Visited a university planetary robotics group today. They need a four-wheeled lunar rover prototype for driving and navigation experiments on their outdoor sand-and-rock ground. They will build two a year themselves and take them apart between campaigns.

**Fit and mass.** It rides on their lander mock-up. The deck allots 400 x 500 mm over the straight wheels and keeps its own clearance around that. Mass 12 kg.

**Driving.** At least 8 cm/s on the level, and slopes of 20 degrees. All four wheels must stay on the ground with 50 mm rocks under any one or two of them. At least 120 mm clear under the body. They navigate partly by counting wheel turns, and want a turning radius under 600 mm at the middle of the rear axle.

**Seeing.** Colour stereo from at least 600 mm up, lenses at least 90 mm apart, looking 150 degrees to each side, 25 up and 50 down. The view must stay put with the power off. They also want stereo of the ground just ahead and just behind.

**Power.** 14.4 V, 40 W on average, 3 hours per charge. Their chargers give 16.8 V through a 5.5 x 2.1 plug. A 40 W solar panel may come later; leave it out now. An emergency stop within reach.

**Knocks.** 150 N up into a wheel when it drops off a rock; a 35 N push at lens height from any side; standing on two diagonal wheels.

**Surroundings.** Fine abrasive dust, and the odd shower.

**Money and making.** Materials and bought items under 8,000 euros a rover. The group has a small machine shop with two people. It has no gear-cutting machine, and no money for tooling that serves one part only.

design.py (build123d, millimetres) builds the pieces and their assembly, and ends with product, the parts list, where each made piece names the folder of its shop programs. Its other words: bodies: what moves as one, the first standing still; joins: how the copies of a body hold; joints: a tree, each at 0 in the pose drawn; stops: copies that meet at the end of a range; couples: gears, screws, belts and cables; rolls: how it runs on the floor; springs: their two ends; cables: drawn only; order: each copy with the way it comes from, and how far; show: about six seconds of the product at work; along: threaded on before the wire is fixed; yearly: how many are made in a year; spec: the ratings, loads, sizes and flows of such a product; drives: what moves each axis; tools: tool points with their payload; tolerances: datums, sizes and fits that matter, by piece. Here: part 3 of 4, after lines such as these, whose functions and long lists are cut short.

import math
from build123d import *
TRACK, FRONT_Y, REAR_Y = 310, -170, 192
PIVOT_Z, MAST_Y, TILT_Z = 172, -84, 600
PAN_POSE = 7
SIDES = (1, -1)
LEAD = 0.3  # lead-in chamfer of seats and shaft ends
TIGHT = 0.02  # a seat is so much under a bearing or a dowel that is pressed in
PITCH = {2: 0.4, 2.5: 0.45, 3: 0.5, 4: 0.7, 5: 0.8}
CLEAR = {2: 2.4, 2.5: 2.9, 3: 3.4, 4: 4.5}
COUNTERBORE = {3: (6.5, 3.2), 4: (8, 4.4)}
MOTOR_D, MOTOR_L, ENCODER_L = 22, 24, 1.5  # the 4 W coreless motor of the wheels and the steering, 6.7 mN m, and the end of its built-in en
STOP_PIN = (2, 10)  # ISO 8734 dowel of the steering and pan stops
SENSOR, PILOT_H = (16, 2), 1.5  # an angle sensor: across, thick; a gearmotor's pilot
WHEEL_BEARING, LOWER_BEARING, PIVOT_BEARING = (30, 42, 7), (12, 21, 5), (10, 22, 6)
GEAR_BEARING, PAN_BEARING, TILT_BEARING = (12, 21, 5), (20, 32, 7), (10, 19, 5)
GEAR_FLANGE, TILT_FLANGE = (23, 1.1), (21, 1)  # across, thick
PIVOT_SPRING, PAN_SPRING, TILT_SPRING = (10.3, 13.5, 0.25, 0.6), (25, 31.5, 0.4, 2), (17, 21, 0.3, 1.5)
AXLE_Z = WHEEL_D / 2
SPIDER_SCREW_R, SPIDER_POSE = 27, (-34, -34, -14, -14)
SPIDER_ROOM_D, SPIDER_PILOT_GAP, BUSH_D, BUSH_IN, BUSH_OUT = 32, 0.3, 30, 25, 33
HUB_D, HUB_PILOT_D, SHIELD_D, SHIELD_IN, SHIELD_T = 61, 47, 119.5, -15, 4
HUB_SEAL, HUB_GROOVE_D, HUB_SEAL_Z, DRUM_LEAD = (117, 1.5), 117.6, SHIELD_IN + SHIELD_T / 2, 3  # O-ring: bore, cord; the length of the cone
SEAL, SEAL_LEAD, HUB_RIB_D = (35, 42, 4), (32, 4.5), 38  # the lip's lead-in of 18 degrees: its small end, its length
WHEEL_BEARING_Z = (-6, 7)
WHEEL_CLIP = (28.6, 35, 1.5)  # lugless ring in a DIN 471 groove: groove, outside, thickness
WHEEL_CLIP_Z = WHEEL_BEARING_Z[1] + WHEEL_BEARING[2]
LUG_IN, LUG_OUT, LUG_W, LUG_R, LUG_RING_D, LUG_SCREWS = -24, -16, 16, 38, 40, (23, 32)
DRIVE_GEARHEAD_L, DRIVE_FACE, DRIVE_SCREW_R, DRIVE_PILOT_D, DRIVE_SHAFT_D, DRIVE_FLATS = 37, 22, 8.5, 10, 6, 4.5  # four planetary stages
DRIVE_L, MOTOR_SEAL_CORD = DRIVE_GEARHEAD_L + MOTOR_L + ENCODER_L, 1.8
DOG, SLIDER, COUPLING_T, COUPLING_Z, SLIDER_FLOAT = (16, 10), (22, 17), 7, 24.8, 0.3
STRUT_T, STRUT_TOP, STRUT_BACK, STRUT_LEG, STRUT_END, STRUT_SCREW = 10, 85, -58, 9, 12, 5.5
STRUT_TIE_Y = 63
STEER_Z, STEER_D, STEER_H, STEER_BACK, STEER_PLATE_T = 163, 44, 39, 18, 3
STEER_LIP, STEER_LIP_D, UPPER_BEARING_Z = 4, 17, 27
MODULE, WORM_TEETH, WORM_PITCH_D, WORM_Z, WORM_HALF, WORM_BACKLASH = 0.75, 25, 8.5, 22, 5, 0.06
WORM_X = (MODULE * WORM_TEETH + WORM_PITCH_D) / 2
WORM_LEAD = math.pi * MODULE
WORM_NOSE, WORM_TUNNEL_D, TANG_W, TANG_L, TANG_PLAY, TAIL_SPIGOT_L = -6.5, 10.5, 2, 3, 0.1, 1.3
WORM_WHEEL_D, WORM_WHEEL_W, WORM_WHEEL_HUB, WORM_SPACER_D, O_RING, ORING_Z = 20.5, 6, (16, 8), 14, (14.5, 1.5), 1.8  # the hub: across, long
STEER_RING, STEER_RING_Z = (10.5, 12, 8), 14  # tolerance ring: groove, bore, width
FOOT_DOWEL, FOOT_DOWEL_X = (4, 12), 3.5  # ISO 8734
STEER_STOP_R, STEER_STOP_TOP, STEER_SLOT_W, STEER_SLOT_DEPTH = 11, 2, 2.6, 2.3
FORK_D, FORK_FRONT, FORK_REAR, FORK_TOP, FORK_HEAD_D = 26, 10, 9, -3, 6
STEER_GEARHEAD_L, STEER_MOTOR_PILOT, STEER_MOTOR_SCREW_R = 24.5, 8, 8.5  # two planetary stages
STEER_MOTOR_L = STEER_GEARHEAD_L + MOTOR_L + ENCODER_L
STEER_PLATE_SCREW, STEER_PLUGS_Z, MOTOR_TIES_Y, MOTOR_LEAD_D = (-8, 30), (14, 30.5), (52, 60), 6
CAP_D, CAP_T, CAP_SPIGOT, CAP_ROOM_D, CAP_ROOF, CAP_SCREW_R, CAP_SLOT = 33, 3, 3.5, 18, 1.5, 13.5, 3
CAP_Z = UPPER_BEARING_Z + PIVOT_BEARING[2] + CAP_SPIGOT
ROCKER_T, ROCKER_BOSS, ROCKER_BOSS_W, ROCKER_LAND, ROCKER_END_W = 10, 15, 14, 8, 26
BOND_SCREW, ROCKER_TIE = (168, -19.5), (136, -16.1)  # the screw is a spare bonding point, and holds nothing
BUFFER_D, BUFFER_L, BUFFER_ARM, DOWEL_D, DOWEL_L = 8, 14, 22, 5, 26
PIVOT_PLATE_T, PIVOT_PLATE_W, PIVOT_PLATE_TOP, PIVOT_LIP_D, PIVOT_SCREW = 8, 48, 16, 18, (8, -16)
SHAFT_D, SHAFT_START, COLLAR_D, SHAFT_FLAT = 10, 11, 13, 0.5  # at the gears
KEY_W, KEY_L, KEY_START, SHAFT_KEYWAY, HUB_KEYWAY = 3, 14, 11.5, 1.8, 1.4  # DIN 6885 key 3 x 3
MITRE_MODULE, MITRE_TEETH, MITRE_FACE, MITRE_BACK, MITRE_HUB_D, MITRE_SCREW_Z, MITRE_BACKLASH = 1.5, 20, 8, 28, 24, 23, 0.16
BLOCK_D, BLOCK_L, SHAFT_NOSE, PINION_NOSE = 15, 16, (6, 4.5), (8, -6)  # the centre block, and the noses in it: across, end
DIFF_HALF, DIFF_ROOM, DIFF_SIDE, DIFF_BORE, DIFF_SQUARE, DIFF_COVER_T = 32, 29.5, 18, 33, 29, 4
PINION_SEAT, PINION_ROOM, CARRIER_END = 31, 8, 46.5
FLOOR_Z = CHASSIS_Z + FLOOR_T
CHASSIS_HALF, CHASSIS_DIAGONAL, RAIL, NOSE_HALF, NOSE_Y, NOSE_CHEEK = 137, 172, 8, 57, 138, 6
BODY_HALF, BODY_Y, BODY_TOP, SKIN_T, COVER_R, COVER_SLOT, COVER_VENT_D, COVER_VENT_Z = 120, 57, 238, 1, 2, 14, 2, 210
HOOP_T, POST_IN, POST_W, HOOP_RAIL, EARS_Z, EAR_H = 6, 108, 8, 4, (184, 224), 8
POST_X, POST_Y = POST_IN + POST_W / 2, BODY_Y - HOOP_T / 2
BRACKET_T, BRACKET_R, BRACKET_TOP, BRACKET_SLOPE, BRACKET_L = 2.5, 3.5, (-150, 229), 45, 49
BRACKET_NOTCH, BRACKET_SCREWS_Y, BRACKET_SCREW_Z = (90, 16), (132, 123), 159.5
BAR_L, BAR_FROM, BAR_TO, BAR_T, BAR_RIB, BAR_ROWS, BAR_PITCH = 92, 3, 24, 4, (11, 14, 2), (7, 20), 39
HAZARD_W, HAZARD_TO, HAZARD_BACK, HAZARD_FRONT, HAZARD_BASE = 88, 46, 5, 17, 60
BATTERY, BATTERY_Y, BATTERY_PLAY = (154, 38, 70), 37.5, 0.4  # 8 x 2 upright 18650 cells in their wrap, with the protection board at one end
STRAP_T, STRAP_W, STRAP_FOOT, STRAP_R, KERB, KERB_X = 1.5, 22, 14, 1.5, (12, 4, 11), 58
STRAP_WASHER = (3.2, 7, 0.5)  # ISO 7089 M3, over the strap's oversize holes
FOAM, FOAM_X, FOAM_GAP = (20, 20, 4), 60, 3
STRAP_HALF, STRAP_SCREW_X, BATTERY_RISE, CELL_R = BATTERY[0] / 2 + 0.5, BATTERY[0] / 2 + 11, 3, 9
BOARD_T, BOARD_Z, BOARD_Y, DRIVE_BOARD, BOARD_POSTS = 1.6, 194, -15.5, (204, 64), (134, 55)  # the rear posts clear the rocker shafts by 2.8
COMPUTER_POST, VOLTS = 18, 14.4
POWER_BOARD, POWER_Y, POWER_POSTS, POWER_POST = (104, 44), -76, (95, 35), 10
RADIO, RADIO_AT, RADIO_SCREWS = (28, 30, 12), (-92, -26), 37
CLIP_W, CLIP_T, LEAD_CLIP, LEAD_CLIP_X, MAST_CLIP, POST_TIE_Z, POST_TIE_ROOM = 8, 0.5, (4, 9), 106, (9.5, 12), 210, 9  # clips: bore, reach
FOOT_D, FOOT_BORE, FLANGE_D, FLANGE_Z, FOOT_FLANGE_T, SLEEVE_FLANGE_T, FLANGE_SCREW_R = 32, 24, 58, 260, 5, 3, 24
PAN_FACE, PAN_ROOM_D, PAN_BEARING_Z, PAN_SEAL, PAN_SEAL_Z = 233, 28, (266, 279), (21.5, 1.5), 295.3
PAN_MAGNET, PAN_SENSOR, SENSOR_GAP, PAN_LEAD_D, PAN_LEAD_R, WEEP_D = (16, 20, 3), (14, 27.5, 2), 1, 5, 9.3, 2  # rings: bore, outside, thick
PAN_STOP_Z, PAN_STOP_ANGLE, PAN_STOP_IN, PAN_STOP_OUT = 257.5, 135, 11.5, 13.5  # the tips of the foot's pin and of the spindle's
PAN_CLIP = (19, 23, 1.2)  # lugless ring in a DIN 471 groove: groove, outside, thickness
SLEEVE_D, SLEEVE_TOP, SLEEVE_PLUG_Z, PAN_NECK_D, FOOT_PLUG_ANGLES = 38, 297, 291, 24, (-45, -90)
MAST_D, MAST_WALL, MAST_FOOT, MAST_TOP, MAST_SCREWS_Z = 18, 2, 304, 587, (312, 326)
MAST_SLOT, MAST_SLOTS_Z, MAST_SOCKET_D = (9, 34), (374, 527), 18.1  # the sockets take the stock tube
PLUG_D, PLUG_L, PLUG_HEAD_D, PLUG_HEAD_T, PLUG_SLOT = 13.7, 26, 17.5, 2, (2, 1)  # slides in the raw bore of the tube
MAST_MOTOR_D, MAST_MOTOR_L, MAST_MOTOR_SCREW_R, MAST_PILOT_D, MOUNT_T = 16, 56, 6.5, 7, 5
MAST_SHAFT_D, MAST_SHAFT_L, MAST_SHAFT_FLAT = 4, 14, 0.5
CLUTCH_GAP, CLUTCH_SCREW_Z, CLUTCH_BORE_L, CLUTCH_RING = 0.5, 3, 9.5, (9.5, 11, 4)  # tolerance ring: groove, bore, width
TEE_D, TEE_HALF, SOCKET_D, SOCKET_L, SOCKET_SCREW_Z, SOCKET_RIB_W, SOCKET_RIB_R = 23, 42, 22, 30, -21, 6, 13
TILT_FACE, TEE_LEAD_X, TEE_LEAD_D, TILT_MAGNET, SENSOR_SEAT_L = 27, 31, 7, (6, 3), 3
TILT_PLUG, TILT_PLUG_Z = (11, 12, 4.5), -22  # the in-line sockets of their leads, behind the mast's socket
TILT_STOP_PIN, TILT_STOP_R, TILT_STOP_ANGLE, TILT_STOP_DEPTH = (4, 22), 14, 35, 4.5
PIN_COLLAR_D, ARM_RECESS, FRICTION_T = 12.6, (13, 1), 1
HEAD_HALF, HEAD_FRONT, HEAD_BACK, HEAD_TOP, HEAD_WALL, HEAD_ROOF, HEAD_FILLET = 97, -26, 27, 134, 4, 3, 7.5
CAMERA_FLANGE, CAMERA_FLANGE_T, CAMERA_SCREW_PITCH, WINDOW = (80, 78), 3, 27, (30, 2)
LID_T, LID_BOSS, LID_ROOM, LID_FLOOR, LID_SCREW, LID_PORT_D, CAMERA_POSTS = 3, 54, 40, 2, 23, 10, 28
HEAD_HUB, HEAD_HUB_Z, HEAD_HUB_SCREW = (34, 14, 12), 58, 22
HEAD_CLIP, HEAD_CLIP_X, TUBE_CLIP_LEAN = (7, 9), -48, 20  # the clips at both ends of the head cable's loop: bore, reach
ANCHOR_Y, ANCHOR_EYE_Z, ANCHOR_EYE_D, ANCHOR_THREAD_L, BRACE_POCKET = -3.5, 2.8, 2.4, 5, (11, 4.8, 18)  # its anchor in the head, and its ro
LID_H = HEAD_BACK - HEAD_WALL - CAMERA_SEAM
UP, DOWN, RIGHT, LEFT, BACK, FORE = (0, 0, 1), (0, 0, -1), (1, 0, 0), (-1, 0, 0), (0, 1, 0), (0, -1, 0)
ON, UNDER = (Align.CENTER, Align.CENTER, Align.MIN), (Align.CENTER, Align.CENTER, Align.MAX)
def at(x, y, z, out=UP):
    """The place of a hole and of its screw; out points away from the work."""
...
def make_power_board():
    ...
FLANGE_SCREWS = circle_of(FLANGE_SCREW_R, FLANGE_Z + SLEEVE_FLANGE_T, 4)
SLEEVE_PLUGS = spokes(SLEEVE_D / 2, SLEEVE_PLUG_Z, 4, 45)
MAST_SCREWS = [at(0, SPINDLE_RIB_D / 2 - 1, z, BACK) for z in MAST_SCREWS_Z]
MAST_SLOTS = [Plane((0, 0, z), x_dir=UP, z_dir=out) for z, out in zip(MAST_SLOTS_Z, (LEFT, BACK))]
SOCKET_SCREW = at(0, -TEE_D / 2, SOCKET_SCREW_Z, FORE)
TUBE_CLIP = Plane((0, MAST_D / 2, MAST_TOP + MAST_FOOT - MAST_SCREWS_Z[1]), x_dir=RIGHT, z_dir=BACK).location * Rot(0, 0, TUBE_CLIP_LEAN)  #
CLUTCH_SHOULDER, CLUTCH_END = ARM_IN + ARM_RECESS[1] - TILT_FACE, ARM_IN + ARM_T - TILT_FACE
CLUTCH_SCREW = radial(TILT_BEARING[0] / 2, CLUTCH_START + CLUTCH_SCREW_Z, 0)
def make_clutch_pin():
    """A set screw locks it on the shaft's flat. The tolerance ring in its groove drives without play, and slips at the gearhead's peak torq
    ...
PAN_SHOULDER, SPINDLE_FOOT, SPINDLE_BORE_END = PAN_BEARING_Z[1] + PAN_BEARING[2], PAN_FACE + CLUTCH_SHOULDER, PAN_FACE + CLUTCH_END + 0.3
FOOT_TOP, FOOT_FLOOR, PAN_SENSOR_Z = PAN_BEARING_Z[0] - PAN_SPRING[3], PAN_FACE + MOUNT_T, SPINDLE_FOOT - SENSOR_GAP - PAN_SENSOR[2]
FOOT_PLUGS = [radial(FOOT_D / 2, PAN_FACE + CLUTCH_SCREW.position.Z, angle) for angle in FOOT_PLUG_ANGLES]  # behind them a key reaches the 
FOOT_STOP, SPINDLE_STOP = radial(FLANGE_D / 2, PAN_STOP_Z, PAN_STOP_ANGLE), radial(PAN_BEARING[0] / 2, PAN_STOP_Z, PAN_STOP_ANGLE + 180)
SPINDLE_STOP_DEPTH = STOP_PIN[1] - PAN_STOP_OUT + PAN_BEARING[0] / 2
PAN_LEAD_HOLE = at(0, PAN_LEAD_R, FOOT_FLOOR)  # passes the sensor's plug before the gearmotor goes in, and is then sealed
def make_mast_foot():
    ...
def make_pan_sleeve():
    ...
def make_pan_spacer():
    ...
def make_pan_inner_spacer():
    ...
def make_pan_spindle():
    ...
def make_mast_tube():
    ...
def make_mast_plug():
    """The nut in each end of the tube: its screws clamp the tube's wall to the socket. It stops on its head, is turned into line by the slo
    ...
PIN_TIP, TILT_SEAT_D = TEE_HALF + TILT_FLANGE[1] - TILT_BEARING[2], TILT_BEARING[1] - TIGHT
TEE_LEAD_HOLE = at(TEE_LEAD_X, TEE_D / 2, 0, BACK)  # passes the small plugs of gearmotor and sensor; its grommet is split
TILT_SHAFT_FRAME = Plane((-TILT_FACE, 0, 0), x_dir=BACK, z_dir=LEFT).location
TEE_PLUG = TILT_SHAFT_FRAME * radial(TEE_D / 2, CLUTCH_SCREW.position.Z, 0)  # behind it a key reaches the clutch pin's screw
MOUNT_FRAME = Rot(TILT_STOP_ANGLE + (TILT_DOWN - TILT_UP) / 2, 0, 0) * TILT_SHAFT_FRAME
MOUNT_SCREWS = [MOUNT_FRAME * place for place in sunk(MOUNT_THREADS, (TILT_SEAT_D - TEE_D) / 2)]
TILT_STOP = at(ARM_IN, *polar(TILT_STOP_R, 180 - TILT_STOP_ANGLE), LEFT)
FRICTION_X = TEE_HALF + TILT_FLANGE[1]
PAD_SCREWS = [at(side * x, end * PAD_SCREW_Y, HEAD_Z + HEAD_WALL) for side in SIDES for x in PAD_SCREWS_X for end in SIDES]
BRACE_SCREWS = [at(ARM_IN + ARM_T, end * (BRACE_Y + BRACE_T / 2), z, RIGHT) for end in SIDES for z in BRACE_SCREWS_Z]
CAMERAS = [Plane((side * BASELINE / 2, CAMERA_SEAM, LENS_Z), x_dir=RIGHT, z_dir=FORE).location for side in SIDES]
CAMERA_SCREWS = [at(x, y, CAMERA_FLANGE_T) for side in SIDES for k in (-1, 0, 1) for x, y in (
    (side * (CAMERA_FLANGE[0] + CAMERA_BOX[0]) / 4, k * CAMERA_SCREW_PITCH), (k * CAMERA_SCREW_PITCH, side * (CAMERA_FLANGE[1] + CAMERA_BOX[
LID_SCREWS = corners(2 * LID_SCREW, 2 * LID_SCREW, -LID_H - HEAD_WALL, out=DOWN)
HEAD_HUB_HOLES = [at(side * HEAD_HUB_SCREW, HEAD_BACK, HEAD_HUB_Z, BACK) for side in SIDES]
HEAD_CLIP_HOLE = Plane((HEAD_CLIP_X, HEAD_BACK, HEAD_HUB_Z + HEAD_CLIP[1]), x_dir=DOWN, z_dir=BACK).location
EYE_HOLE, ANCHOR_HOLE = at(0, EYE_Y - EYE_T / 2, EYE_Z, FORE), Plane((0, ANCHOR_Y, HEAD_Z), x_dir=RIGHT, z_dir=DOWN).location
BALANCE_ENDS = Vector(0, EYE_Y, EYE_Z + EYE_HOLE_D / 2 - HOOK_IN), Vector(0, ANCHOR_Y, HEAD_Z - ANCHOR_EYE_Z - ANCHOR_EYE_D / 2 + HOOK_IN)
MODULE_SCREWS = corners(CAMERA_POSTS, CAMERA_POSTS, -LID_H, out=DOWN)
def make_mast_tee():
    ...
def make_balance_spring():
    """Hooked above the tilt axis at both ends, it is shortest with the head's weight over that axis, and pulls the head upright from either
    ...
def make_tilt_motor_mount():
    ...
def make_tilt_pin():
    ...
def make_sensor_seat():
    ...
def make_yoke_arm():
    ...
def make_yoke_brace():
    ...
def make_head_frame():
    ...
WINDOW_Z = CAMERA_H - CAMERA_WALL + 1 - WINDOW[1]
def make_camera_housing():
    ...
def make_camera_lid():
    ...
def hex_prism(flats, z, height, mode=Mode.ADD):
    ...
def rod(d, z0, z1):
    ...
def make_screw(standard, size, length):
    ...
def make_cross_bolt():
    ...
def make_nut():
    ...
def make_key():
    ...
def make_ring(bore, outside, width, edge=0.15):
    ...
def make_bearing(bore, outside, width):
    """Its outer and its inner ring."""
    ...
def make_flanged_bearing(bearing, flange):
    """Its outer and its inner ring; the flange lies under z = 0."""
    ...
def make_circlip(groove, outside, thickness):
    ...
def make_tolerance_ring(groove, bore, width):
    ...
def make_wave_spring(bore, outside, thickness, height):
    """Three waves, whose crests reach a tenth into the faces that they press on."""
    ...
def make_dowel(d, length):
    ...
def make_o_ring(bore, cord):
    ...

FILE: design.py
def make_gearmotor(d, length, motor_d, gearhead_l, shaft_d, screws, size, pilot):
    """The case, with its mounting face at z = 0."""
    with BuildPart() as case:
        rod(d, -gearhead_l, 0)
        rod(motor_d, -length, -gearhead_l)
        rod(pilot - TIGHT, 0, PILOT_H)
        drill([at(0, 0, 2)], shaft_d + 0.1, 8.1)
        drill(screws, size, 6)
    return case.part


def make_flatted_shaft(d, length, flat_r, flat_from, sides=SIDES):
    """The flats face along x, so far from the axis."""
    with BuildPart() as shaft:
        turn([(0, -6), (d / 2, -6), (d / 2, length, LEAD), (0, length)])
        with Locations(*[(side * (flat_r + d / 2), 0, flat_from) for side in sides]):
            Box(d, d, length, align=ON, mode=Mode.SUBTRACT)
    return shaft.part


def worm_gap(height):
    """The tooth gap that the worm rolls out of its wheel, so far above their middle plane."""
    pitch, lean, rise = MODULE * WORM_TEETH / 2, math.tan(math.radians(20)), WORM_LEAD / math.tau
    deepest, flanks, roots = math.sqrt(WORM_TIP_R ** 2 - height ** 2), [], []
    for side in SIDES:
        points = []
        for x in (deepest + (WORM_ROOT_R - 0.2 - deepest) * k / 4 for k in range(5)):  # from the worm's axis
            r = math.hypot(x, height)
            along = rise * math.atan2(height, x) + side * (WORM_LEAD / 4 + WORM_BACKLASH / 2 + (WORM_PITCH_D / 2 - r) * lean)
            contact = (pitch - WORM_X + x) / (rise * height / r ** 2 + side * lean * x / r)
            points.append(polar(math.hypot(WORM_X - x, contact), math.degrees(math.atan2(contact, WORM_X - x) - (contact - along) / pitch)))
            roots += [polar(WORM_X - x - 0.2 * MODULE, math.degrees(along / pitch))] * (x == deepest)
        flanks.append(points)
    with BuildSketch(Plane.XY.offset(WORM_Z + height)) as gap:
        with BuildLine():
            Spline(*flanks[1])
            Line(flanks[1][-1], flanks[0][-1])
            Spline(*flanks[0][::-1])
            Polyline(flanks[0][0], *roots, flanks[1][0])
        make_face()
    return gap.sketch


def make_worm_wheel():
    bore, hub, low = STEER_RING[1] / 2, WORM_WHEEL_HUB[0] / 2, WORM_WHEEL_TOP - WORM_WHEEL_W
    with BuildPart() as cutter:
        loft([worm_gap(k * (WORM_WHEEL_W + 0.2) / 4) for k in range(-2, 3)])
    with BuildPart() as wheel:
        turn([(bore, WORM_WHEEL_FOOT, LEAD), (hub, WORM_WHEEL_FOOT, LEAD), (hub, low), (WORM_WHEEL_D / 2, low), (WORM_WHEEL_D / 2, WORM_WHEEL_TOP), (bore, WORM_WHEEL_TOP, LEAD)])
        with Locations((0, 0, WORM_Z)):
            Torus(WORM_X, WORM_PITCH_D / 2 - MODULE, mode=Mode.SUBTRACT)
        with PolarLocations(0, WORM_TEETH, 180 / WORM_TEETH):
            add(cutter.part, mode=Mode.SUBTRACT)
    return wheel.part


def make_magnet_screw():
    with BuildPart() as screw:
        rod(4, -8, 0)
        rod(13, 0, 2.5)
        hex_prism(2.5, 2.5, -2, Mode.SUBTRACT)
    return screw.part


def make_mitre_gear():
    """The apex of the pitch cone lies at the origin."""
    pitch, root = MITRE_MODULE * MITRE_TEETH / 2, math.sqrt(0.5)
    cone = pitch / root
    toe = 1 - MITRE_FACE / cone
    on_back = lambda height, k=1: (k * (pitch + height * root), k * (pitch - height * root))
    side = flank(MITRE_MODULE, MITRE_TEETH / root, math.pi * MITRE_MODULE / 2 - MITRE_BACKLASH / 2, 1.25)
    half_pitch = 180 * root / MITRE_TEETH
    gap = [polar(r, half_pitch - h) for r, h in side]
    gap = [(x - cone, y) for x, y in gap] + [(2 * MITRE_MODULE, gap[-1][1] + 0.8)]
    gap += [(x, -y) for x, y in gap[::-1]]
    with BuildPart() as cutter:
        loft([outline([(k * x, k * y) for x, y in gap], Plane((k * pitch, 0, k * pitch), x_dir=(1, 0, -1), z_dir=(1, 0, 1))) for k in (toe - 0.1, 1.1)], ruled=True)
    with BuildPart() as gear:
        rim, bore = on_back(-2.2 * MITRE_MODULE), SHAFT_D / 2 + 0.01
        face = on_back(-2.2 * MITRE_MODULE, toe)
        turn([(bore, face[1]), face, on_back(MITRE_MODULE, toe), on_back(MITRE_MODULE), rim, (MITRE_HUB_D / 2, rim[1]), (MITRE_HUB_D / 2, MITRE_BACK), (bore, MITRE_BACK, LEAD)])
        with PolarLocations(0, MITRE_TEETH, 180 / MITRE_TEETH):
            add(cutter.part, mode=Mode.SUBTRACT)
        Box(KEY_W, SHAFT_D / 2 + HUB_KEYWAY, MITRE_BACK, align=(Align.CENTER, Align.MIN, Align.MIN), mode=Mode.SUBTRACT)
        drill([at(0, MITRE_HUB_D / 2, MITRE_SCREW_Z, BACK)], 4, MITRE_HUB_D / 2)
    return gear.part


def make_standoff(length, stud=0):
    with BuildPart() as post:
        hex_prism(5.5, 0, length)
        drill([at(0, 0, length)], 3, 8)
        if stud:
            rod(3, -stud, 0)
        else:
            drill([at(0, 0, 0, DOWN)], 3, 8)
    return post.part


def make_block(size, corner_r):
    with BuildPart() as block:
        with BuildSketch():
            RectangleRounded(*size[:2], corner_r)
        extrude(amount=size[2])
    return block.part


def make_eared_box(size, screws):
    with BuildPart() as box:
        add(make_block(size, 1.5))
        with BuildSketch():
            SlotCenterToCenter(screws, 8)
        extrude(amount=2)
        drill([at(side * screws / 2, 0, 2) for side in SIDES], CLEAR[3], 2)
    return box.part


def make_computer():
    with BuildPart() as computer:
        add(make_block((BOARD_POSTS[0] + 12, DRIVE_BOARD[1], BOARD_T), 2))
        with Locations((0, 4, BOARD_T)):
            Box(84, 48, 6, align=ON)
            with GridLocations(8, 0, 11, 1):
                Box(2, 48, 15, align=ON)
        with Locations(*[(side * 54, 0, BOARD_T) for side in SIDES]):
            Box(14, 52, 8, align=ON)
        drill(corners(*BOARD_POSTS, BOARD_T), 3.2, BOARD_T)
    return computer.part


def make_hazard_camera():
    ledge, front = BAR_TO + 0.5, -HAZARD_FRONT
    side = [(BRACKET_NOTCH[1] + 0.5, -BRACKET_T), (ledge, -BRACKET_T), (ledge, front, 2), (HAZARD_TO, front, 2), (HAZARD_TO, HAZARD_BACK, 2), (BRACKET_NOTCH[1] + 0.5, HAZARD_BACK, 1)]
    with BuildPart() as camera:
        extrude(outline(side, Plane.YZ), HAZARD_W / 2, both=True)
        drill([at(way * HAZARD_BASE / 2, (ledge + HAZARD_TO) / 2, front, DOWN) for way in SIDES], 12, 1.5)
        drill(sunk(HAZARD_SCREWS, BAR_T), 2.5, 6.5)
    return camera.part


def make_camera_module():
    board = LID_FLOOR - LID_H + 5
    with BuildPart() as module:
        with Locations((0, 0, board)):
            Box(LID_ROOM - 6, LID_ROOM - 6, 7, align=ON)
        with Locations(*[(i * CAMERA_POSTS / 2, j * CAMERA_POSTS / 2, LID_FLOOR - LID_H) for i in SIDES for j in SIDES]):
            Cylinder(2.2, 5, align=ON)
        rod(LID_PORT_D - 1, -LID_H - 2, board)
        rod(16, board + 7, 14)
        rod(WINDOW[0], 14, WINDOW_Z - 0.5)
        countersink([at(0, 0, WINDOW_Z - 0.5)], 12, WINDOW[0] - 3)
        drill(sunk(MODULE_SCREWS, LID_FLOOR), 2, 5)
    return module.part


def make_rocker_switch():
    with BuildPart() as switch:
        Box(19, 12.7, 11, align=UNDER)
        Box(21, 15, 2, align=ON)
        extrude(outline([(-8, 2), (8, 2), (8, 5), (-8, 3)], Plane.XZ), 5, both=True)
        with Locations((-3.5, 0, -11), (3.5, 0, -11)):
            Box(0.8, 4.8, 6, align=UNDER)
        with Locations((0, 0, -SKIN_T - 0.1)):
            Box(20.2, 4, 2, align=UNDER)
    return switch.part


def make_panel_fitting(bush_d, behind, front_d, front_h, knob=None):
    """A fitting with a threaded bush, and its nut behind the panel."""
    with BuildPart() as fitting:
        rod(bush_d, -behind, 0)
        rod(front_d, 0, front_h)
        if knob:
            rod(knob[0], front_h, front_h + knob[1])
    with BuildPart() as nut:
        hex_prism(bush_d + 3, -SKIN_T, -2)
        drill([at(0, 0, 0)], bush_d, behind)
    return fitting.part, nut.part


def make_grommet():
    with BuildPart() as grommet:
        r = TEE_LEAD_D / 2
        turn([(r - 1.5, -2.6), (r + 0.05, -2.6), (r + 0.05, 0), (r + 1.5, 0), (r + 1.5, 1, 0.3), (r - 1.5, 1)])
    return grommet.part


def make_slot_liner():
    with BuildPart() as liner:
        with BuildSketch():
            SlotOverall(*MAST_SLOT[::-1])
            SlotOverall(MAST_SLOT[1] - 1.6, MAST_SLOT[0] - 1.6, mode=Mode.SUBTRACT)
        extrude(amount=MAST_D)
        Cylinder(MAST_D / 2, 2 * MAST_SLOT[1], rotation=(0, 90, 0), mode=Mode.INTERSECT)
        Cylinder(MAST_D / 2 - MAST_WALL, 2 * MAST_SLOT[1], rotation=(0, 90, 0), mode=Mode.SUBTRACT)
    return liner.part


def make_p_clip(bore, reach):
    """Its tab lies on z = 0 round the screw; the cable runs along y, so far toward +x."""
    with BuildPart() as clip:
        with Locations((reach, 0, bore / 2 + CLIP_T)):
            Cylinder(bore / 2 + CLIP_T, CLIP_W, rotation=(90, 0, 0))
        with BuildSketch():
            Circle(CLIP_W / 2)
            Rectangle(reach, CLIP_W, align=(Align.MIN, Align.CENTER))
            Circle(1.6, mode=Mode.SUBTRACT)
        extrude(amount=CLIP_T)
        with Locations((reach, 0, bore / 2 + CLIP_T + 0.01)):
            Cylinder(bore / 2, CLIP_W, rotation=(90, 0, 0), mode=Mode.SUBTRACT)
    return clip.part


def make_lead_seal():
    """Fills the way under a sensor cap, round the lead; it cures in place and seals by its bond."""
    with BuildPart() as seal:
        with BuildSketch(Plane.XZ.offset(-CAP_D / 2)):
            with Locations((0, -CAP_SLOT / 2)):
                Rectangle(CAP_SLOT, CAP_SLOT)
                Circle(0.75, mode=Mode.SUBTRACT)
        extrude(amount=(CAP_D - PIVOT_BEARING[1]) / 2 - 0.5)
    return seal.part


def make_foot_seal():
    """Fills the hole in the floor of the mast's foot, round the sensor's lead."""
    with BuildPart() as seal:
        Cylinder(PAN_LEAD_D / 2, MOUNT_T, align=UNDER)
        drill([at(0, 0.7, 0)], 1.5, MOUNT_T)
    return seal.part


def make_spring_anchor():
    """Its shoulder lies on z = 0; its eye opens along y."""
    with BuildPart() as anchor:
        rod(3, -ANCHOR_THREAD_L, 0)
        rod(5, 0, 1)
        with BuildSketch(Plane.XZ):
            with Locations((0, ANCHOR_EYE_Z / 2)):
                Rectangle(4.8, ANCHOR_EYE_Z)
            with Locations((0, ANCHOR_EYE_Z)):
                Circle(2.4)
                Circle(ANCHOR_EYE_D / 2, mode=Mode.SUBTRACT)
        extrude(amount=0.7, both=True)
    return anchor.part


def make_cable_tie(width, height, corner_r):
    with BuildPart() as tie:
        with BuildSketch():
            RectangleRounded(width + 2, height + 2, corner_r + 1)
            with Locations((0, height / 2 + 1.5)):
                Rectangle(4, 3)
            RectangleRounded(width, height, corner_r, mode=Mode.SUBTRACT)
        extrude(amount=1.25, both=True)
    return tie.part


# ================================================================ places
WHEEL_SPOTS = [(side, y) for y in (FRONT_Y, REAR_Y) for side in SIDES]
AXLES = [Plane((side * TRACK / 2, y, AXLE_Z), x_dir=(0, side, 0), z_dir=(side, 0, 0)).location for side, y in WHEEL_SPOTS]
SPIDERS = [axle * Rot(0, 0, turned) for axle, turned in zip(AXLES, SPIDER_POSE)]
STEERS = [Pos(side * TRACK / 2, FRONT_Y, STEER_Z) for side in SIDES]
WORMS = [steer * Plane((side * WORM_X, 0, WORM_Z), x_dir=(0, 0, side), z_dir=BACK).location for side, steer in zip(SIDES, STEERS)]
STEER_MOTORS = [worm * Pos(0, 0, STEER_BACK + STEER_PLATE_T) * Rot(180, 0, 0) for worm in WORMS]
MOTOR_LEADS = [worm * Rot(0, 0, 180 + side * 45) for side, worm in zip(SIDES, WORMS)]  # y points to the lead, which lies inboard on top of the motor
ROCKERS = [Pos(side * TRACK / 2, 0, PIVOT_Z) for side in SIDES]
DIFFERENTIAL = Pos(0, 0, PIVOT_Z)
PINION = DIFFERENTIAL * PINION_FRAME
PINION_GEAR = PINION * Rot(0, 0, 180 / MITRE_TEETH)
GEAR_SCREW_SEATS = [*((pivot, KEYWAY_FLOOR + KEY_W) for pivot in PIVOTS), (PINION_GEAR, SHAFT_D / 2 - SHAFT_FLAT)]
CAPS = [steer * Pos(0, 0, CAP_Z) for steer in STEERS] + [PINION * Pos(0, 0, CARRIER_END)]
MAST_BASE = Pos(0, MAST_Y, 0)
MAST = MAST_BASE * Rot(0, 0, PAN_POSE)
HEAD = MAST * Pos(0, 0, TILT_Z)
TILT_ENDS = [HEAD * Plane((0, 0, 0), x_dir=UP, z_dir=(side, 0, 0)).location for side in SIDES]
MAST_MOTORS = [MAST_BASE * Pos(0, 0, PAN_FACE), HEAD * MOUNT_FRAME]
CLUTCHES = [MAST_MOTORS[0] * Rot(0, 0, FOOT_PLUG_ANGLES[0]), HEAD * TILT_SHAFT_FRAME]
ACCESS_PLUGS = [*(MAST_BASE * place for place in FOOT_PLUGS), HEAD * TEE_PLUG]
PAN_STOPS = [MAST_BASE * FOOT_STOP * Pos(0, 0, PAN_STOP_IN - FLANGE_D / 2), MAST * SPINDLE_STOP * Pos(0, 0, -SPINDLE_STOP_DEPTH)]
HEAD_CLIPS = [MAST * TUBE_CLIP, HEAD * HEAD_CLIP_HOLE]
SENSOR_SEAT = TILT_ENDS[0] * Pos(0, 0, PIN_TIP - SENSOR_SEAT_L)
EYES = [HEAD * camera for camera in CAMERAS]
ROOFS = [end * ROOF.location for end in ENDS]
DRIVE_BOARD_AT, POWER_BOARD_AT = Pos(0, BOARD_Y, BOARD_Z), Pos(0, POWER_Y, FLOOR_Z + POWER_POST)
COMPUTER_AT = DRIVE_BOARD_AT * Pos(0, 0, BOARD_T + COMPUTER_POST)
COMPUTER_HOLES = [COMPUTER_AT * place for place in corners(*BOARD_POSTS, BOARD_T)]
LEAD_CLIPS = [place * end for place, end in zip(CLIP_HOLES, ENDS[::-1])]
MAST_CLIP_AT = COMPUTER_HOLES[3] * ENDS[1]
PLUG_SHIFT = (MAST_D - PLUG_D) / 2 - MAST_WALL
MAST_PLUGS = [MAST * Pos(0, PLUG_SHIFT, MAST_FOOT), MAST * Pos(0, -PLUG_SHIFT, MAST_TOP) * Rot(180, 0, 0)]
DRIVE_THREADS = circle_of(DRIVE_SCREW_R, 0, 3, 90)
STEER_THREADS, MAST_THREADS = circle_of(STEER_MOTOR_SCREW_R, 0, 2), circle_of(MAST_MOTOR_SCREW_R, 0, 2)
MAST_FLAT_R = MAST_SHAFT_D / 2 - MAST_SHAFT_FLAT

SCREWS = {  # name: standard, size, length. Every screw, and each magnet's stud, goes in with medium-strength threadlocker.
    "Drive screw": ("ISO10642", 2.5, 6), "Lug screw": ("ISO4762", 3, 10), "Spider screw": ("ISO4762", 3, 14), "Fork screw": ("ISO4762", 3, 14),
    "Tail screw": ("ISO4762", 3, 16), "Foot screw": ("ISO4762", 4, 16), "Plate screw": ("ISO4762", 3, 8), "Steering motor screw": ("ISO10642", 2, 6),
    "Cap screw": ("ISO10642", 2, 6), "Housing plug": ("ISO4026", 3, 8), "Bond screw": ("ISO4762", 3, 8), "Gear screw": ("ISO4026", 4, 5),
    "Pivot screw": ("ISO4762", 4, 10), "Floor screw": ("ISO10642", 3, 8), "Rail screw": ("ISO10642", 3, 25), "Unit screw": ("ISO7380", 3, 5),
    "Skin screw": ("ISO7380", 2.5, 5), "Bracket screw": ("ISO7380", 3, 8), "Bar screw": ("ISO7380", 3, 6), "Hazard camera screw": ("ISO7380", 2.5, 8),
    "Collar screw": ("ISO7380", 3, 10), "Flange screw": ("ISO7380", 3, 8), "Mast motor screw": ("ISO10642", 2, 10), "Sleeve plug": ("ISO4026", 5, 6),
    "Mast screw": ("ISO10642", 3, 12), "Socket screw": ("ISO7380", 3, 10), "Mount screw": ("ISO4762", 3, 6), "Brace screw": ("ISO10642", 2.5, 10),
    "Pad screw": ("ISO7380", 3, 8), "Camera screw": ("ISO4762", 2, 6), "Module screw": ("ISO4762", 2, 6), "Lid screw": ("ISO4762", 3, 10),
    "Hub screw": ("ISO7380", 3, 6), "Computer screw": ("ISO7380", 3, 6), "Cover screw": ("ISO4762", 3, 10), "Carrier screw": ("ISO4762", 3, 20),
    "Clip screw": ("ISO7380", 3, 4), "Roof screw": ("ISO7380", 3, 5), "Clutch screw": ("ISO4026", 3, 3), "Access plug": ("ISO4026", 3, 3),
    "Dog screw": ("ISO4026", 4, 5), "Mast clip screw": ("ISO7380", 3, 8),
}

if __name__ == "__main__":
    screw = {name: make_screw(*kind) for name, kind in SCREWS.items()}
    wheel, hub, spider, bush, sleeve, strut = make_wheel(), make_wheel_hub(), make_wheel_spider(), make_drive_bush(), make_motor_sleeve(), make_strut()
    wheel_spacer, seal, wheel_clip, wheel_bearing = make_wheel_spacer(), make_ring(*SEAL), make_circlip(*WHEEL_CLIP), make_bearing(*WHEEL_BEARING)
    inner_spacer, motor_seal = make_wheel_inner_spacer(), make_o_ring(MOTOR_D, MOTOR_SEAL_CORD)
    key, plug, lead_seal, foam = make_key(), make_mast_plug(), make_lead_seal(), make_block(FOAM, 1)
    lead_clip, post_tie, strap_washer = make_p_clip(*LEAD_CLIP), make_cable_tie(POST_W + POST_TIE_ROOM, HOOP_T, 0.1), make_ring(*STRAP_WASHER)
    drive_motor = make_gearmotor(MOTOR_D, DRIVE_L, MOTOR_D, DRIVE_GEARHEAD_L, DRIVE_SHAFT_D, DRIVE_THREADS, 2.5, DRIVE_PILOT_D)
    drive_shaft = make_flatted_shaft(DRIVE_SHAFT_D, COUPLING_Z + COUPLING_T - DRIVE_FACE, DRIVE_FLATS / 2, COUPLING_Z - DRIVE_FACE)
    dog, slider, hub_seal, stop_pin = make_drive_dog(), make_drive_slider(), make_o_ring(*HUB_SEAL), make_dowel(*STOP_PIN)
    spindle, worm, worm_wheel, cap, sensor, magnet = make_steering_spindle(), make_worm(), make_worm_wheel(), make_sensor_cap(), make_ring(0, *SENSOR), make_magnet_screw()
    lower_bearing, pivot_bearing, o_ring = make_bearing(*LOWER_BEARING), make_bearing(*PIVOT_BEARING), make_o_ring(*O_RING)
    nose_bush, tail_bush, gear_bearing = make_worm_nose_bush(), make_worm_tail_bush(), make_flanged_bearing(GEAR_BEARING, GEAR_FLANGE)
    steer_motor = make_gearmotor(MOTOR_D, STEER_MOTOR_L - ENCODER_L, MOTOR_D, STEER_GEARHEAD_L, MAST_SHAFT_D, STEER_THREADS, 2, STEER_MOTOR_PILOT)
    steer_encoder, steer_shaft = make_ring(0, MOTOR_D, ENCODER_L), make_flatted_shaft(MAST_SHAFT_D, STEER_PLATE_T + TANG_L - 0.3, TANG_W / 2, STEER_PLATE_T - 0.5)
    steer_ring, worm_spacer, foot_dowel, head_clip = make_tolerance_ring(*STEER_RING), make_worm_wheel_spacer(), make_dowel(*FOOT_DOWEL), make_p_clip(*HEAD_CLIP)
    gear_cover, pivot_spring, rear_post = make_differential_cover(), make_wave_spring(*PIVOT_SPRING), make_rear_post()
    rocker, pivot_plate, shaft, pivot_spacer, mitre = make_rocker(), make_pivot_plate(), make_rocker_shaft(), make_pivot_spacer(), make_mitre_gear()
    dowel, buffer, bolt, nut = make_ring(0, DOWEL_D, DOWEL_L, 0.4), make_ring(DOWEL_D - 0.2, BUFFER_D, BUFFER_L), make_cross_bolt(), make_nut()
    bracket, bar, hazard = make_camera_bracket(), make_camera_bar(), make_hazard_camera()
    board_post, computer_post, power_post = make_standoff(BOARD_Z - FLOOR_Z), make_standoff(COMPUTER_POST, 6), make_standoff(POWER_POST)
    stop, jack, antenna = make_panel_fitting(7, 16, 11, 3, (9, 6)), make_panel_fitting(8, 13, 10, 2), make_panel_fitting(6.35, 9, 9, 8, (7.5, 22))
    mast_motor = make_gearmotor(MAST_MOTOR_D, MAST_MOTOR_L, MAST_MOTOR_D - 0.2, 30, MAST_SHAFT_D, MAST_THREADS, 2, MAST_PILOT_D)
    mast_shaft, clutch_pin, tolerance_ring = make_flatted_shaft(MAST_SHAFT_D, MAST_SHAFT_L, MAST_FLAT_R, MOUNT_T, SIDES[:1]), make_clutch_pin(), make_tolerance_ring(*CLUTCH_RING)
    pan_bearing, tilt_bearing = make_bearing(*PAN_BEARING), make_flanged_bearing(TILT_BEARING, TILT_FLANGE)
    tilt_spring, friction_washer = make_wave_spring(*TILT_SPRING), make_ring(*TILT_SPRING[:2], FRICTION_T)
    arm, brace, housing, lid = make_yoke_arm(), make_yoke_brace(), make_camera_housing(), make_camera_lid()
    module, window, liner = make_camera_module(), make_ring(0, *WINDOW), make_slot_liner()
    strut_tie, motor_tie, rocker_tie = make_cable_tie(STRUT_T, STRUT_LEG + 7, 0.1), make_cable_tie(MOTOR_D, MOTOR_D + MOTOR_LEAD_D, MOTOR_D / 2 - 0.01), make_cable_tie(ROCKER_T + 7, 13.4, 0.1)
    upper_bearings = [steer * Pos(0, 0, UPPER_BEARING_Z) for steer in STEERS]
    pivot_bearings = upper_bearings + [pivot * Pos(0, 0, CHASSIS_HALF) for pivot in PIVOTS] + [PINION * Pos(0, 0, PINION_SEAT + k * PIVOT_BEARING[2]) for k in (0, 1)]

    assembly = Compound(children=[
        Location() * make_chassis(),  # Chassis-1
        *[axle * wheel for axle in SPIDERS],  # Wheel
        *[axle * hub for axle in SPIDERS],  # Wheel hub
        *[axle * spider for axle in SPIDERS],  # Wheel spider
        *[axle * Pos(0, 0, BUSH_IN) * bush for axle in SPIDERS],  # Drive bush
        *[axle * Pos(0, 0, COUPLING_Z) * slider for axle in SPIDERS],  # Drive slider
        *[axle * Pos(0, 0, COUPLING_Z) * dog for axle in SPIDERS],  # Drive dog
        *[axle * radial(DRIVE_FLATS / 2 + SCREWS["Dog screw"][2], COUPLING_Z + COUPLING_T / 2, 0) * screw["Dog screw"] for axle in SPIDERS],  # Dog screw
        *[axle * Pos(0, 0, HUB_SEAL_Z) * hub_seal for axle in SPIDERS],  # Hub seal
        *[axle * place * screw["Spider screw"] for axle in SPIDERS for place in SPIDER_SCREWS],  # Spider screw
        *[axle * Pos(0, 0, SHIELD_IN) * seal for axle in AXLES],  # Wheel seal
        *[axle * Pos(0, 0, z) * wheel_bearing[0] for axle in AXLES for z in WHEEL_BEARING_Z],  # Wheel bearing
        *[axle * Pos(0, 0, z) * wheel_bearing[1] for axle in AXLES for z in WHEEL_BEARING_Z],  # Wheel bearing ring
        *[axle * Pos(0, 0, WHEEL_BEARING_Z[0] + WHEEL_BEARING[2]) * wheel_spacer for axle in AXLES],  # Wheel spacer
        *[axle * Pos(0, 0, WHEEL_BEARING_Z[0] + WHEEL_BEARING[2]) * inner_spacer for axle in AXLES],  # Wheel inner spacer
        *[axle * Pos(0, 0, WHEEL_CLIP_Z) * wheel_clip for axle in AXLES],  # Wheel circlip
        *[axle * sleeve for axle in AXLES],  # Motor sleeve
        *[axle * Pos(0, 0, DRIVE_FACE) * drive_motor for axle in AXLES],  # Drive gearmotor
        *[axle * Pos(0, 0, DRIVE_FACE) * drive_shaft for axle in SPIDERS],  # Drive shaft
        *[axle * Pos(0, 0, LUG_IN - MOTOR_SEAL_CORD / 2) * motor_seal for axle in AXLES],  # Motor seal
        *[axle * place * screw["Drive screw"] for axle in AXLES for place in DRIVE_SCREWS],  # Drive screw
        *[axle * strut for axle in AXLES],  # Strut
        *[axle * place * screw["Lug screw"] for axle in AXLES for place in sunk(LUG_HOLES, COUNTERBORE[3][1])],  # Lug screw
        *[axle * Pos(0, STRUT_TIE_Y, STRUT_BACK + (STRUT_LEG - 7) / 2) * Rot(-90, 0, 0) * strut_tie for axle in AXLES],  # Strut tie
        STEERS[0] * make_left_steering_housing(),  # Left steering housing-1

        STEERS[1] * make_right_steering_housing(),  # Right steering housing-1
        STEERS[0] * make_left_motor_plate(),  # Left motor plate-1
        STEERS[1] * make_right_motor_plate(),  # Right motor plate-1
        *[steer * spindle for steer in STEERS],  # Steering spindle
        *[steer * Pos(0, 0, ORING_Z) * o_ring for steer in STEERS],  # O-ring
        *[steer * place * stop_pin for steer in STEERS for place in sunk(STEER_STOPS, FORK_TOP - STEER_STOP_TOP + STOP_PIN[1])],  # Steering stop
        *[steer * Pos(0, 0, STEER_LIP) * lower_bearing[0] for steer in STEERS],  # Lower bearing
        *[steer * Pos(0, 0, STEER_LIP) * lower_bearing[1] for steer in STEERS],  # Lower bearing ring
        *[place * pivot_bearing[0] for place in pivot_bearings],  # Pivot bearing
        *[place * pivot_bearing[1] for place in pivot_bearings],  # Pivot bearing ring
        *[steer * end * worm_wheel for steer, end in zip(STEERS, ENDS)],  # Worm wheel
        *[steer * Pos(0, 0, z) * worm_spacer for steer in STEERS for z in (LOWER_BEARING_TOP, WORM_WHEEL_TOP)],  # Worm wheel spacer
        *[steer * Pos(0, 0, STEER_RING_Z) * steer_ring for steer in STEERS],  # Steering tolerance ring
        *[steer * place * foot_dowel for steer in STEERS for place in sunk(FOOT_DOWELS, FOOT_DOWEL_IN)],  # Foot dowel
        *[place * worm for place in WORMS],  # Worm
        *[place * Pos(0, 0, WORM_START) * nose_bush for place in WORMS],  # Worm nose bush
        *[place * Pos(0, 0, WORM_SHOULDER) * tail_bush for place in WORMS],  # Worm tail bush
        *[place * steer_motor for place in STEER_MOTORS],  # Steering gearmotor
        *[place * Pos(0, 0, -STEER_MOTOR_L) * steer_encoder for place in STEER_MOTORS],  # Steering encoder
        *[place * steer_shaft for place in STEER_MOTORS],  # Steering shaft
        *[motor * place * screw["Steering motor screw"] for motor in STEER_MOTORS for place in sunk(STEER_THREADS, -STEER_PLATE_T)],  # Steering motor screw
        *[place * Pos(0, MOTOR_LEAD_D / 2, y) * motor_tie for place in MOTOR_LEADS for y in MOTOR_TIES_Y],  # Motor tie
        *[steer * at(side * STEER_PLATE_SCREW[0], STEER_BACK + STEER_PLATE_T, STEER_PLATE_SCREW[1], BACK) * screw["Plate screw"] for side, steer in zip(SIDES, STEERS)],  # Plate screw
        *[steer * end * place * screw["Housing plug"] for steer, end in zip(STEERS, ENDS) for place in sunk(STEER_PLUGS, 1)],  # Housing plug
        *[steer * place * screw["Fork screw"] for steer in STEERS for place in FORK_SCREWS],  # Fork screw
        *[place * cap for place in CAPS],  # Sensor cap
        *[place * sensor for place in [*sunk(CAPS, SENSOR[1] - CAP_ROOF), SENSOR_SEAT]],  # Angle sensor
        *[place * Pos(0, 0, -CAP_SPIGOT) * magnet for place in CAPS],  # Magnet screw
        *[lid_at * place * screw["Cap screw"] for lid_at in CAPS for place in CAP_SCREWS],  # Cap screw
        *[place * lead_seal for place in CAPS],  # Lead seal
        *[place * rocker for place in ROCKERS],  # Rocker
        *[arm_at * place * screw["Foot screw"] for arm_at in ROCKERS for place in ROCKER_FOOT_SCREWS],  # Foot screw
        *[arm_at * place * screw["Tail screw"] for arm_at in ROCKERS for place in sunk(ROCKER_TAIL_HOLES, -STRUT_T)],  # Tail screw
        *[place * at(side * ROCKER_T / 2, *BOND_SCREW, (side, 0, 0)) * screw["Bond screw"] for side, place in zip(SIDES, ROCKERS)],  # Bond screw
        *[place * Pos(-side * 3.5, *ROCKER_TIE) * Rot(-90, 0, 0) * rocker_tie for side, place in zip(SIDES, ROCKERS)],  # Rocker tie
        *[place * at(0, 0, ROCKER_BOSS) * bolt for place in ROCKERS],  # Cross bolt
        *[place * at(0, 0, -ROCKER_BOSS, DOWN) * nut for place in ROCKERS],  # Cross nut
        *[pivot * shaft for pivot in PIVOTS],  # Rocker shaft
        *[pivot * Pos(0, 0, CHASSIS_HALF + PIVOT_BEARING[2]) * pivot_spacer for pivot in PIVOTS],  # Pivot spacer
        *[pivot * Pos(0, 0, ROCKER_IN - PIVOT_SPRING[3]) * pivot_spring for pivot in PIVOTS],  # Pivot spring
        *[pivot * pivot_plate for pivot in PIVOTS],  # Pivot plate
        *[pivot * place * screw["Pivot screw"] for pivot in PIVOTS for place in sunk(PIVOT_SCREWS, COUNTERBORE[4][1])],  # Pivot screw
        *[pivot * place * dowel for pivot in PIVOTS for place in sunk(PIVOT_DOWELS, PIVOT_PLATE_T + DOWEL_DEPTH)],  # Dowel
        *[pivot * place * buffer for pivot in PIVOTS for place in PIVOT_DOWELS],  # Buffer
        DIFFERENTIAL * make_differential_housing(),  # Differential housing-1
        *[pivot * gear_cover for pivot in PIVOTS],  # Differential cover
        *[pivot * place * screw["Cover screw"] for pivot in PIVOTS for place in DIFF_COVER_SCREWS],  # Cover screw
        PINION * make_pinion_carrier(),  # Pinion carrier-1
        *[PINION * place * screw["Carrier screw"] for place in CARRIER_SCREWS],  # Carrier screw
        *[pivot * Pos(0, 0, DIFF_ROOM) * gear_bearing[0] for pivot in PIVOTS],  # Gear bearing
        *[pivot * Pos(0, 0, DIFF_ROOM) * gear_bearing[1] for pivot in PIVOTS],  # Gear bearing ring
        *[place * mitre for place in (*PIVOTS, PINION_GEAR)],  # Mitre gear
        *[pivot * Pos(0, KEYWAY_FLOOR, KEY_START) * key for pivot in PIVOTS],  # Gear key
        *[place * at(0, seat + SCREWS["Gear screw"][2], MITRE_SCREW_Z, BACK) * screw["Gear screw"] for place, seat in GEAR_SCREW_SEATS],  # Gear screw
        PIVOTS[0] * Pos(0, 0, -BLOCK_L / 2) * make_centre_block(),  # Centre block-1
        PINION_GEAR * make_pinion_shaft(),  # Pinion shaft-1
        *[place * screw["Floor screw"] for place in DIFF_SCREWS + POST_SCREWS],  # Floor screw
        *[place * screw["Rail screw"] for place in HOOP_SCREWS + PEDESTAL_SCREWS],  # Rail screw
        Pos(0, BATTERY_Y, FLOOR_Z + BATTERY_RISE) * make_block(BATTERY, CELL_R),  # Battery-1
        *[Pos(side * FOAM_X, BATTERY_Y, FLOOR_Z + STRAP_TOP - FOAM[2]) * foam for side in SIDES],  # Foam pad
        Pos(0, BATTERY_Y, FLOOR_Z) * make_battery_strap(),  # Battery strap-1
        *[place * strap_washer for place in sunk(STRAP_HOLES, -STRAP_T)],  # Strap washer
        Pos(*RADIO_AT, FLOOR_Z) * make_eared_box(RADIO, RADIO_SCREWS),  # Radio-1
        *[place * board_post for place in corners(*BOARD_POSTS, FLOOR_Z, BOARD_Y)],  # Board standoff
        *[place * power_post for place in corners(*POWER_POSTS, FLOOR_Z, POWER_Y)],  # Power standoff
        *[DRIVE_BOARD_AT * place * computer_post for place in corners(*BOARD_POSTS, BOARD_T)],  # Computer standoff
        DRIVE_BOARD_AT * make_drive_board(),  # Drive board-1
        POWER_BOARD_AT * make_power_board(),  # Power board-1
        COMPUTER_AT * make_computer(),  # Computer-1
        *[place * lead_clip for place in LEAD_CLIPS],  # Lead clip
        *[place * screw["Clip screw"] for place in sunk(CLIP_HOLES + HEAD_CLIPS[1:], -CLIP_T)],  # Clip screw
        *[place * head_clip for place in HEAD_CLIPS],  # Head cable clip
        HEAD_CLIPS[0] * Pos(0, 0, CLIP_T) * screw["Mast clip screw"],  # Mast clip screw-1
        MAST_CLIP_AT * make_p_clip(*MAST_CLIP),  # Mast cable clip-1
        *[place * screw["Unit screw"] for place in sunk(STRAP_HOLES, -STRAP_T - STRAP_WASHER[2]) + sunk(RADIO_HOLES, -2)],  # Unit screw
        *[POWER_BOARD_AT * place * screw["Unit screw"] for place in corners(*POWER_POSTS, BOARD_T)],  # Unit screw
        *[place * screw["Computer screw"] for place in COMPUTER_HOLES[:3] + sunk(COMPUTER_HOLES[3:], -CLIP_T)],  # Computer screw
        *[HEAD * place * screw["Hub screw"] for place in sunk(HEAD_HUB_HOLES, -2)],  # Hub screw
        ENDS[1] * make_body_hoop(),  # Body hoop-1
        *[Pos(0, POST_Y, 0) * end * Pos(0, -POST_Y, 0) * rear_post for end in ENDS],  # Rear post
        *[Pos(side * (POST_X - POST_TIE_ROOM / 2), -POST_Y, POST_TIE_Z) * post_tie for side in SIDES],  # Post tie
        Location() * make_body_cover(),  # Body cover-1
        Location() * make_rear_panel(),  # Rear panel-1
        SWITCH_AT * make_rocker_switch(),  # Isolating switch-1
        STOP_AT * stop[0],  # Stop button-1
        STOP_AT * stop[1],  # Stop button nut-1
        JACK_AT * jack[0],  # Input socket-1
        JACK_AT * jack[1],  # Input socket nut-1
        ANTENNA_AT * antenna[0],  # Antenna-1
        ANTENNA_AT * antenna[1],  # Antenna nut-1
        Location() * make_pedestal(),  # Pedestal-1
        *[place * screw["Roof screw"] for place in ROOF_SCREWS],  # Roof screw
        Location() * make_pedestal_panel(),  # Pedestal panel-1
        *[place * screw["Skin screw"] for place in COVER_SCREWS + PANEL_SCREWS + FASCIA_SCREWS],  # Skin screw
        *[end * bracket for end in ENDS],  # Camera bracket
        *[end * place * screw["Bracket screw"] for end in ENDS for place in sunk(BRACKET_HOLES, -BRACKET_T)],  # Bracket screw
        *[roof * bar for roof in ROOFS],  # Camera bar
        *[roof * place * screw["Bar screw"] for roof in ROOFS for place in BAR_SCREWS],  # Bar screw
        *[roof * hazard for roof in ROOFS],  # Hazard camera
        *[roof * place * screw["Hazard camera screw"] for roof in ROOFS for place in HAZARD_SCREWS],  # Hazard camera screw
        MAST_BASE * make_mast_foot(),  # Mast foot-1
        MAST_BASE * PAN_LEAD_HOLE * make_foot_seal(),  # Foot seal-1
        *[place * screw["Collar screw"] for place in COLLAR_SCREWS],  # Collar screw
        *[place * mast_motor for place in MAST_MOTORS],  # Mast gearmotor
        *[place * mast_shaft for place in CLUTCHES],  # Mast motor shaft
        *[motor * place * screw["Mast motor screw"] for motor in MAST_MOTORS for place in sunk(MAST_THREADS, -MOUNT_T)],  # Mast motor screw
        *[place * clutch_pin for place in CLUTCHES],  # Clutch pin
        *[place * Pos(0, 0, CLUTCH_SHOULDER) * tolerance_ring for place in CLUTCHES],  # Tolerance ring
        *[place * radial(MAST_FLAT_R + SCREWS["Clutch screw"][2], CLUTCH_SCREW.position.Z, 0) * screw["Clutch screw"] for place in CLUTCHES],  # Clutch screw
        *[place * screw["Access plug"] for place in sunk(ACCESS_PLUGS, 0.1)],  # Access plug
        *[place * stop_pin for place in PAN_STOPS],  # Pan stop
        MAST_BASE * Pos(0, 0, PAN_SENSOR_Z) * make_ring(*PAN_SENSOR),  # Pan sensor-1
        MAST * Pos(0, 0, SPINDLE_FOOT) * make_ring(*PAN_MAGNET),  # Pan magnet-1
        MAST_BASE * Pos(0, 0, FOOT_TOP) * make_wave_spring(*PAN_SPRING),  # Pan spring-1
        MAST * Pos(0, 0, PAN_SEAL_Z) * make_o_ring(*PAN_SEAL),  # Pan seal-1
        MAST_BASE * make_pan_sleeve(),  # Pan sleeve-1
        *[MAST_BASE * place * screw["Flange screw"] for place in FLANGE_SCREWS],  # Flange screw
        *[MAST_BASE * place * screw["Sleeve plug"] for place in sunk(SLEEVE_PLUGS, 0.3)],  # Sleeve plug
        *[MAST_BASE * Pos(0, 0, z) * pan_bearing[0] for z in PAN_BEARING_Z],  # Pan bearing
        *[MAST_BASE * Pos(0, 0, z) * pan_bearing[1] for z in PAN_BEARING_Z],  # Pan bearing ring
        MAST_BASE * Pos(0, 0, PAN_BEARING_Z[0] + PAN_BEARING[2]) * make_pan_spacer(),  # Pan spacer-1
        MAST_BASE * Pos(0, 0, PAN_BEARING_Z[0] + PAN_BEARING[2]) * make_pan_inner_spacer(),  # Pan inner spacer-1
        MAST * Pos(0, 0, PAN_BEARING_Z[0] - PAN_CLIP[2]) * make_circlip(*PAN_CLIP),  # Pan circlip-1
        MAST * make_pan_spindle(),  # Pan spindle-1
        MAST * make_mast_tube(),  # Mast tube-1
        *[place * plug for place in MAST_PLUGS],  # Mast plug
        *[MAST * place * screw["Mast screw"] for place in MAST_SCREWS],  # Mast screw
        *[MAST * slot.location * liner for slot in MAST_SLOTS],  # Slot grommet
        HEAD * make_mast_tee(),  # Mast tee-1
        HEAD * TEE_LEAD_HOLE * make_grommet(),  # Grommet-1
        HEAD * SOCKET_SCREW * screw["Socket screw"],  # Socket screw-1
        HEAD * MOUNT_FRAME * make_tilt_motor_mount(),  # Tilt motor mount-1
        *[HEAD * place * screw["Mount screw"] for place in MOUNT_SCREWS],  # Mount screw
        HEAD * Plane((0, TEE_D / 2, TILT_PLUG_Z), x_dir=RIGHT, z_dir=BACK).location * make_block(TILT_PLUG, 1),  # Tilt lead socket-1
        SENSOR_SEAT * make_sensor_seat(),  # Sensor seat-1
        *[end * at(0, 0, TEE_HALF, DOWN) * tilt_bearing[0] for end in TILT_ENDS],  # Tilt bearing
        *[end * at(0, 0, TEE_HALF, DOWN) * tilt_bearing[1] for end in TILT_ENDS],  # Tilt bearing ring
        TILT_ENDS[0] * make_tilt_pin(),  # Tilt pin-1
        TILT_ENDS[0] * Pos(0, 0, PIN_TIP) * make_ring(0, *TILT_MAGNET),  # Tilt magnet-1
        *[end * Pos(0, 0, FRICTION_X) * friction_washer for end in TILT_ENDS],  # Friction washer
        *[end * Pos(0, 0, FRICTION_X + FRICTION_T) * tilt_spring for end in TILT_ENDS],  # Tilt spring
        HEAD * ENDS[1] * TILT_STOP * Pos(0, 0, -TILT_STOP_DEPTH) * make_dowel(*TILT_STOP_PIN),  # Tilt stop-1
        *[HEAD * end * arm for end in ENDS],  # Yoke arm
        *[HEAD * end * brace for end in ENDS],  # Yoke brace
        *[HEAD * end * place * screw["Brace screw"] for end in ENDS for place in BRACE_SCREWS],  # Brace screw
        HEAD * make_head_frame(),  # Head frame-1
        HEAD * ANCHOR_HOLE * make_spring_anchor(),  # Spring anchor-1
        HEAD * Plane(BALANCE_ENDS[0], x_dir=RIGHT, z_dir=BALANCE_ENDS[1] - BALANCE_ENDS[0]).location * Rot(0, 0, 90) * make_balance_spring(),  # Balance spring-1
        *[HEAD * place * screw["Pad screw"] for place in PAD_SCREWS],  # Pad screw
        HEAD * Plane((0, HEAD_BACK, HEAD_HUB_Z), x_dir=RIGHT, z_dir=BACK).location * make_eared_box(HEAD_HUB, 2 * HEAD_HUB_SCREW),  # Camera hub-1
        *[eye * housing for eye in EYES],  # Camera housing
        *[eye * Pos(0, 0, WINDOW_Z) * window for eye in EYES],  # Window
        *[eye * lid for eye in EYES],  # Camera lid
        *[eye * module for eye in EYES],  # Head camera
        *[eye * place * screw["Camera screw"] for eye in EYES for place in CAMERA_SCREWS],  # Camera screw
        *[eye * place * screw["Module screw"] for eye in EYES for place in MODULE_SCREWS],  # Module screw
        *[eye * place * screw["Lid screw"] for eye in EYES for place in LID_SCREWS],  # Lid screw
    ])

# ================================================================ product
AL, AL_HARD, AL_SHEET, STAINLESS = "aluminium 6061-T6", "aluminium 7075-T6", "aluminium 5052-H32", "stainless steel 303"
MADE = {  # name: material, finish
    **dict.fromkeys(["Wheel", "Wheel spider", "Strut", "Rocker", "Yoke arm"], (AL_HARD, "aluminium")),
    **dict.fromkeys(["Chassis", "Wheel hub", "Wheel spacer", "Left steering housing", "Right steering housing", "Left motor plate", "Right motor plate",
                     "Pivot spacer", "Pivot plate", "Differential housing", "Differential cover", "Pinion carrier", "Body hoop", "Rear post", "Pedestal", "Camera bar",
                     "Mast foot", "Pan sleeve", "Pan spacer", "Mast tube", "Mast plug", "Mast tee", "Tilt motor mount", "Sensor seat", "Yoke brace", "Head frame",
                     "Camera housing", "Camera lid"], (AL, "aluminium")),
    **dict.fromkeys(["Motor sleeve", "Wheel inner spacer", "Steering spindle", "Worm wheel spacer", "Pan spindle", "Pan inner spacer", "Clutch pin", "Tilt pin"], (STAINLESS, "stainless steel")),
    **dict.fromkeys(["Body cover", "Rear panel", "Pedestal panel"], (AL_SHEET, "black paint")),
    **dict.fromkeys(["Camera bracket", "Battery strap"], (AL_SHEET, "aluminium")),
    **dict.fromkeys(["Drive board", "Power board"], ("FR4", "black plastic")),
    **dict.fromkeys(["Rocker shaft", "Pinion shaft"], ("stainless steel 420", "stainless steel")),
    **dict.fromkeys(["Drive slider", "Worm nose bush", "Worm tail bush", "Centre block"], ("phosphor bronze", "bronze")),  # hard-drawn CuSn8 bar, greased
    "Worm": ("case-hardening steel 16MnCr5", "steel"), "Sensor cap": (AL, "#14285a paint"), "Balance spring": ("stainless steel 304", "stainless steel"),
    **dict.fromkeys(["Drive bush", "Drive dog"], ("steel C45", "blackened steel")),
}
BLACK_SCREWS = ("Skin screw", "Sleeve plug", "Socket screw", "Bracket screw", "Cap screw", "Housing plug")


def bought(name, finish, material, grams, threads=(), **more):
    return {"bought": name, "finish": finish, "material": material, "grams": grams, **({"threads": list(threads)} if threads else {}), **more}

def threads(places, size, depth, male=False, pitch=None):
    return [{"male": male, "d": size, "pitch": pitch or PITCH[size], "from": list(p.position), "to": list((p * Pos(0, 0, -depth)).position)} for p in places]


def unit(fixed, moving, name, finish, grams, holes=()):
    """A bought unit as its fixed and its moving part."""
    return {fixed: bought(name, finish, "steel", grams[0], holes), moving: bought(name, "steel", "steel", grams[1])}


def panel_fitting(piece, name, finish, grams, d, pitch, thread=None):
    return {piece: bought(name, finish, "brass", grams, threads([at(0, 0, 0)], d, 6, True, pitch)),
            piece + " nut": bought("panel nut " + (thread or f"M{d:g} x {pitch}"), "steel", "steel", 1, threads([at(0, 0, -SKIN_T)], d, 2, False, pitch))}


def dowel_pin(size, grams):
    return bought("hardened dowel pin ISO 8734 {} x {}".format(*size), "steel", "bearing steel 100Cr6", grams)


def wave_spring(size, newtons, grams):
    return bought("wave spring washer {} x {} x {}, {n} N at {} mm".format(*size, n=newtons), "stainless steel", "stainless spring steel 301", grams, flexible=True)


STEERING_MOTOR = "DC gear motor 22 mm, 12 V 4 W, 44:1, with built-in encoder"
pieces = {
    **{name: {"folder": name.lower().replace(" ", "_"), "material": material, "finish": finish} for name, (material, finish) in MADE.items()},
    **{name: {"bought": f"{standard} M{size}x{length}", "finish": "blackened steel" if name in BLACK_SCREWS else "stainless steel"} for name, (standard, size, length) in SCREWS.items()},
    **{"Lower bearing" + ring: {"bought": "BEARING 6801"} for ring in ("", " ring")},
    **unit("Pivot bearing", "Pivot bearing ring", "sealed ball bearing 61900-2RS, 10 x 22 x 6", "steel", (7, 3)),
    **unit("Pan bearing", "Pan bearing ring", "sealed ball bearing 61804-2RS, 20 x 32 x 7", "steel", (12, 6)),
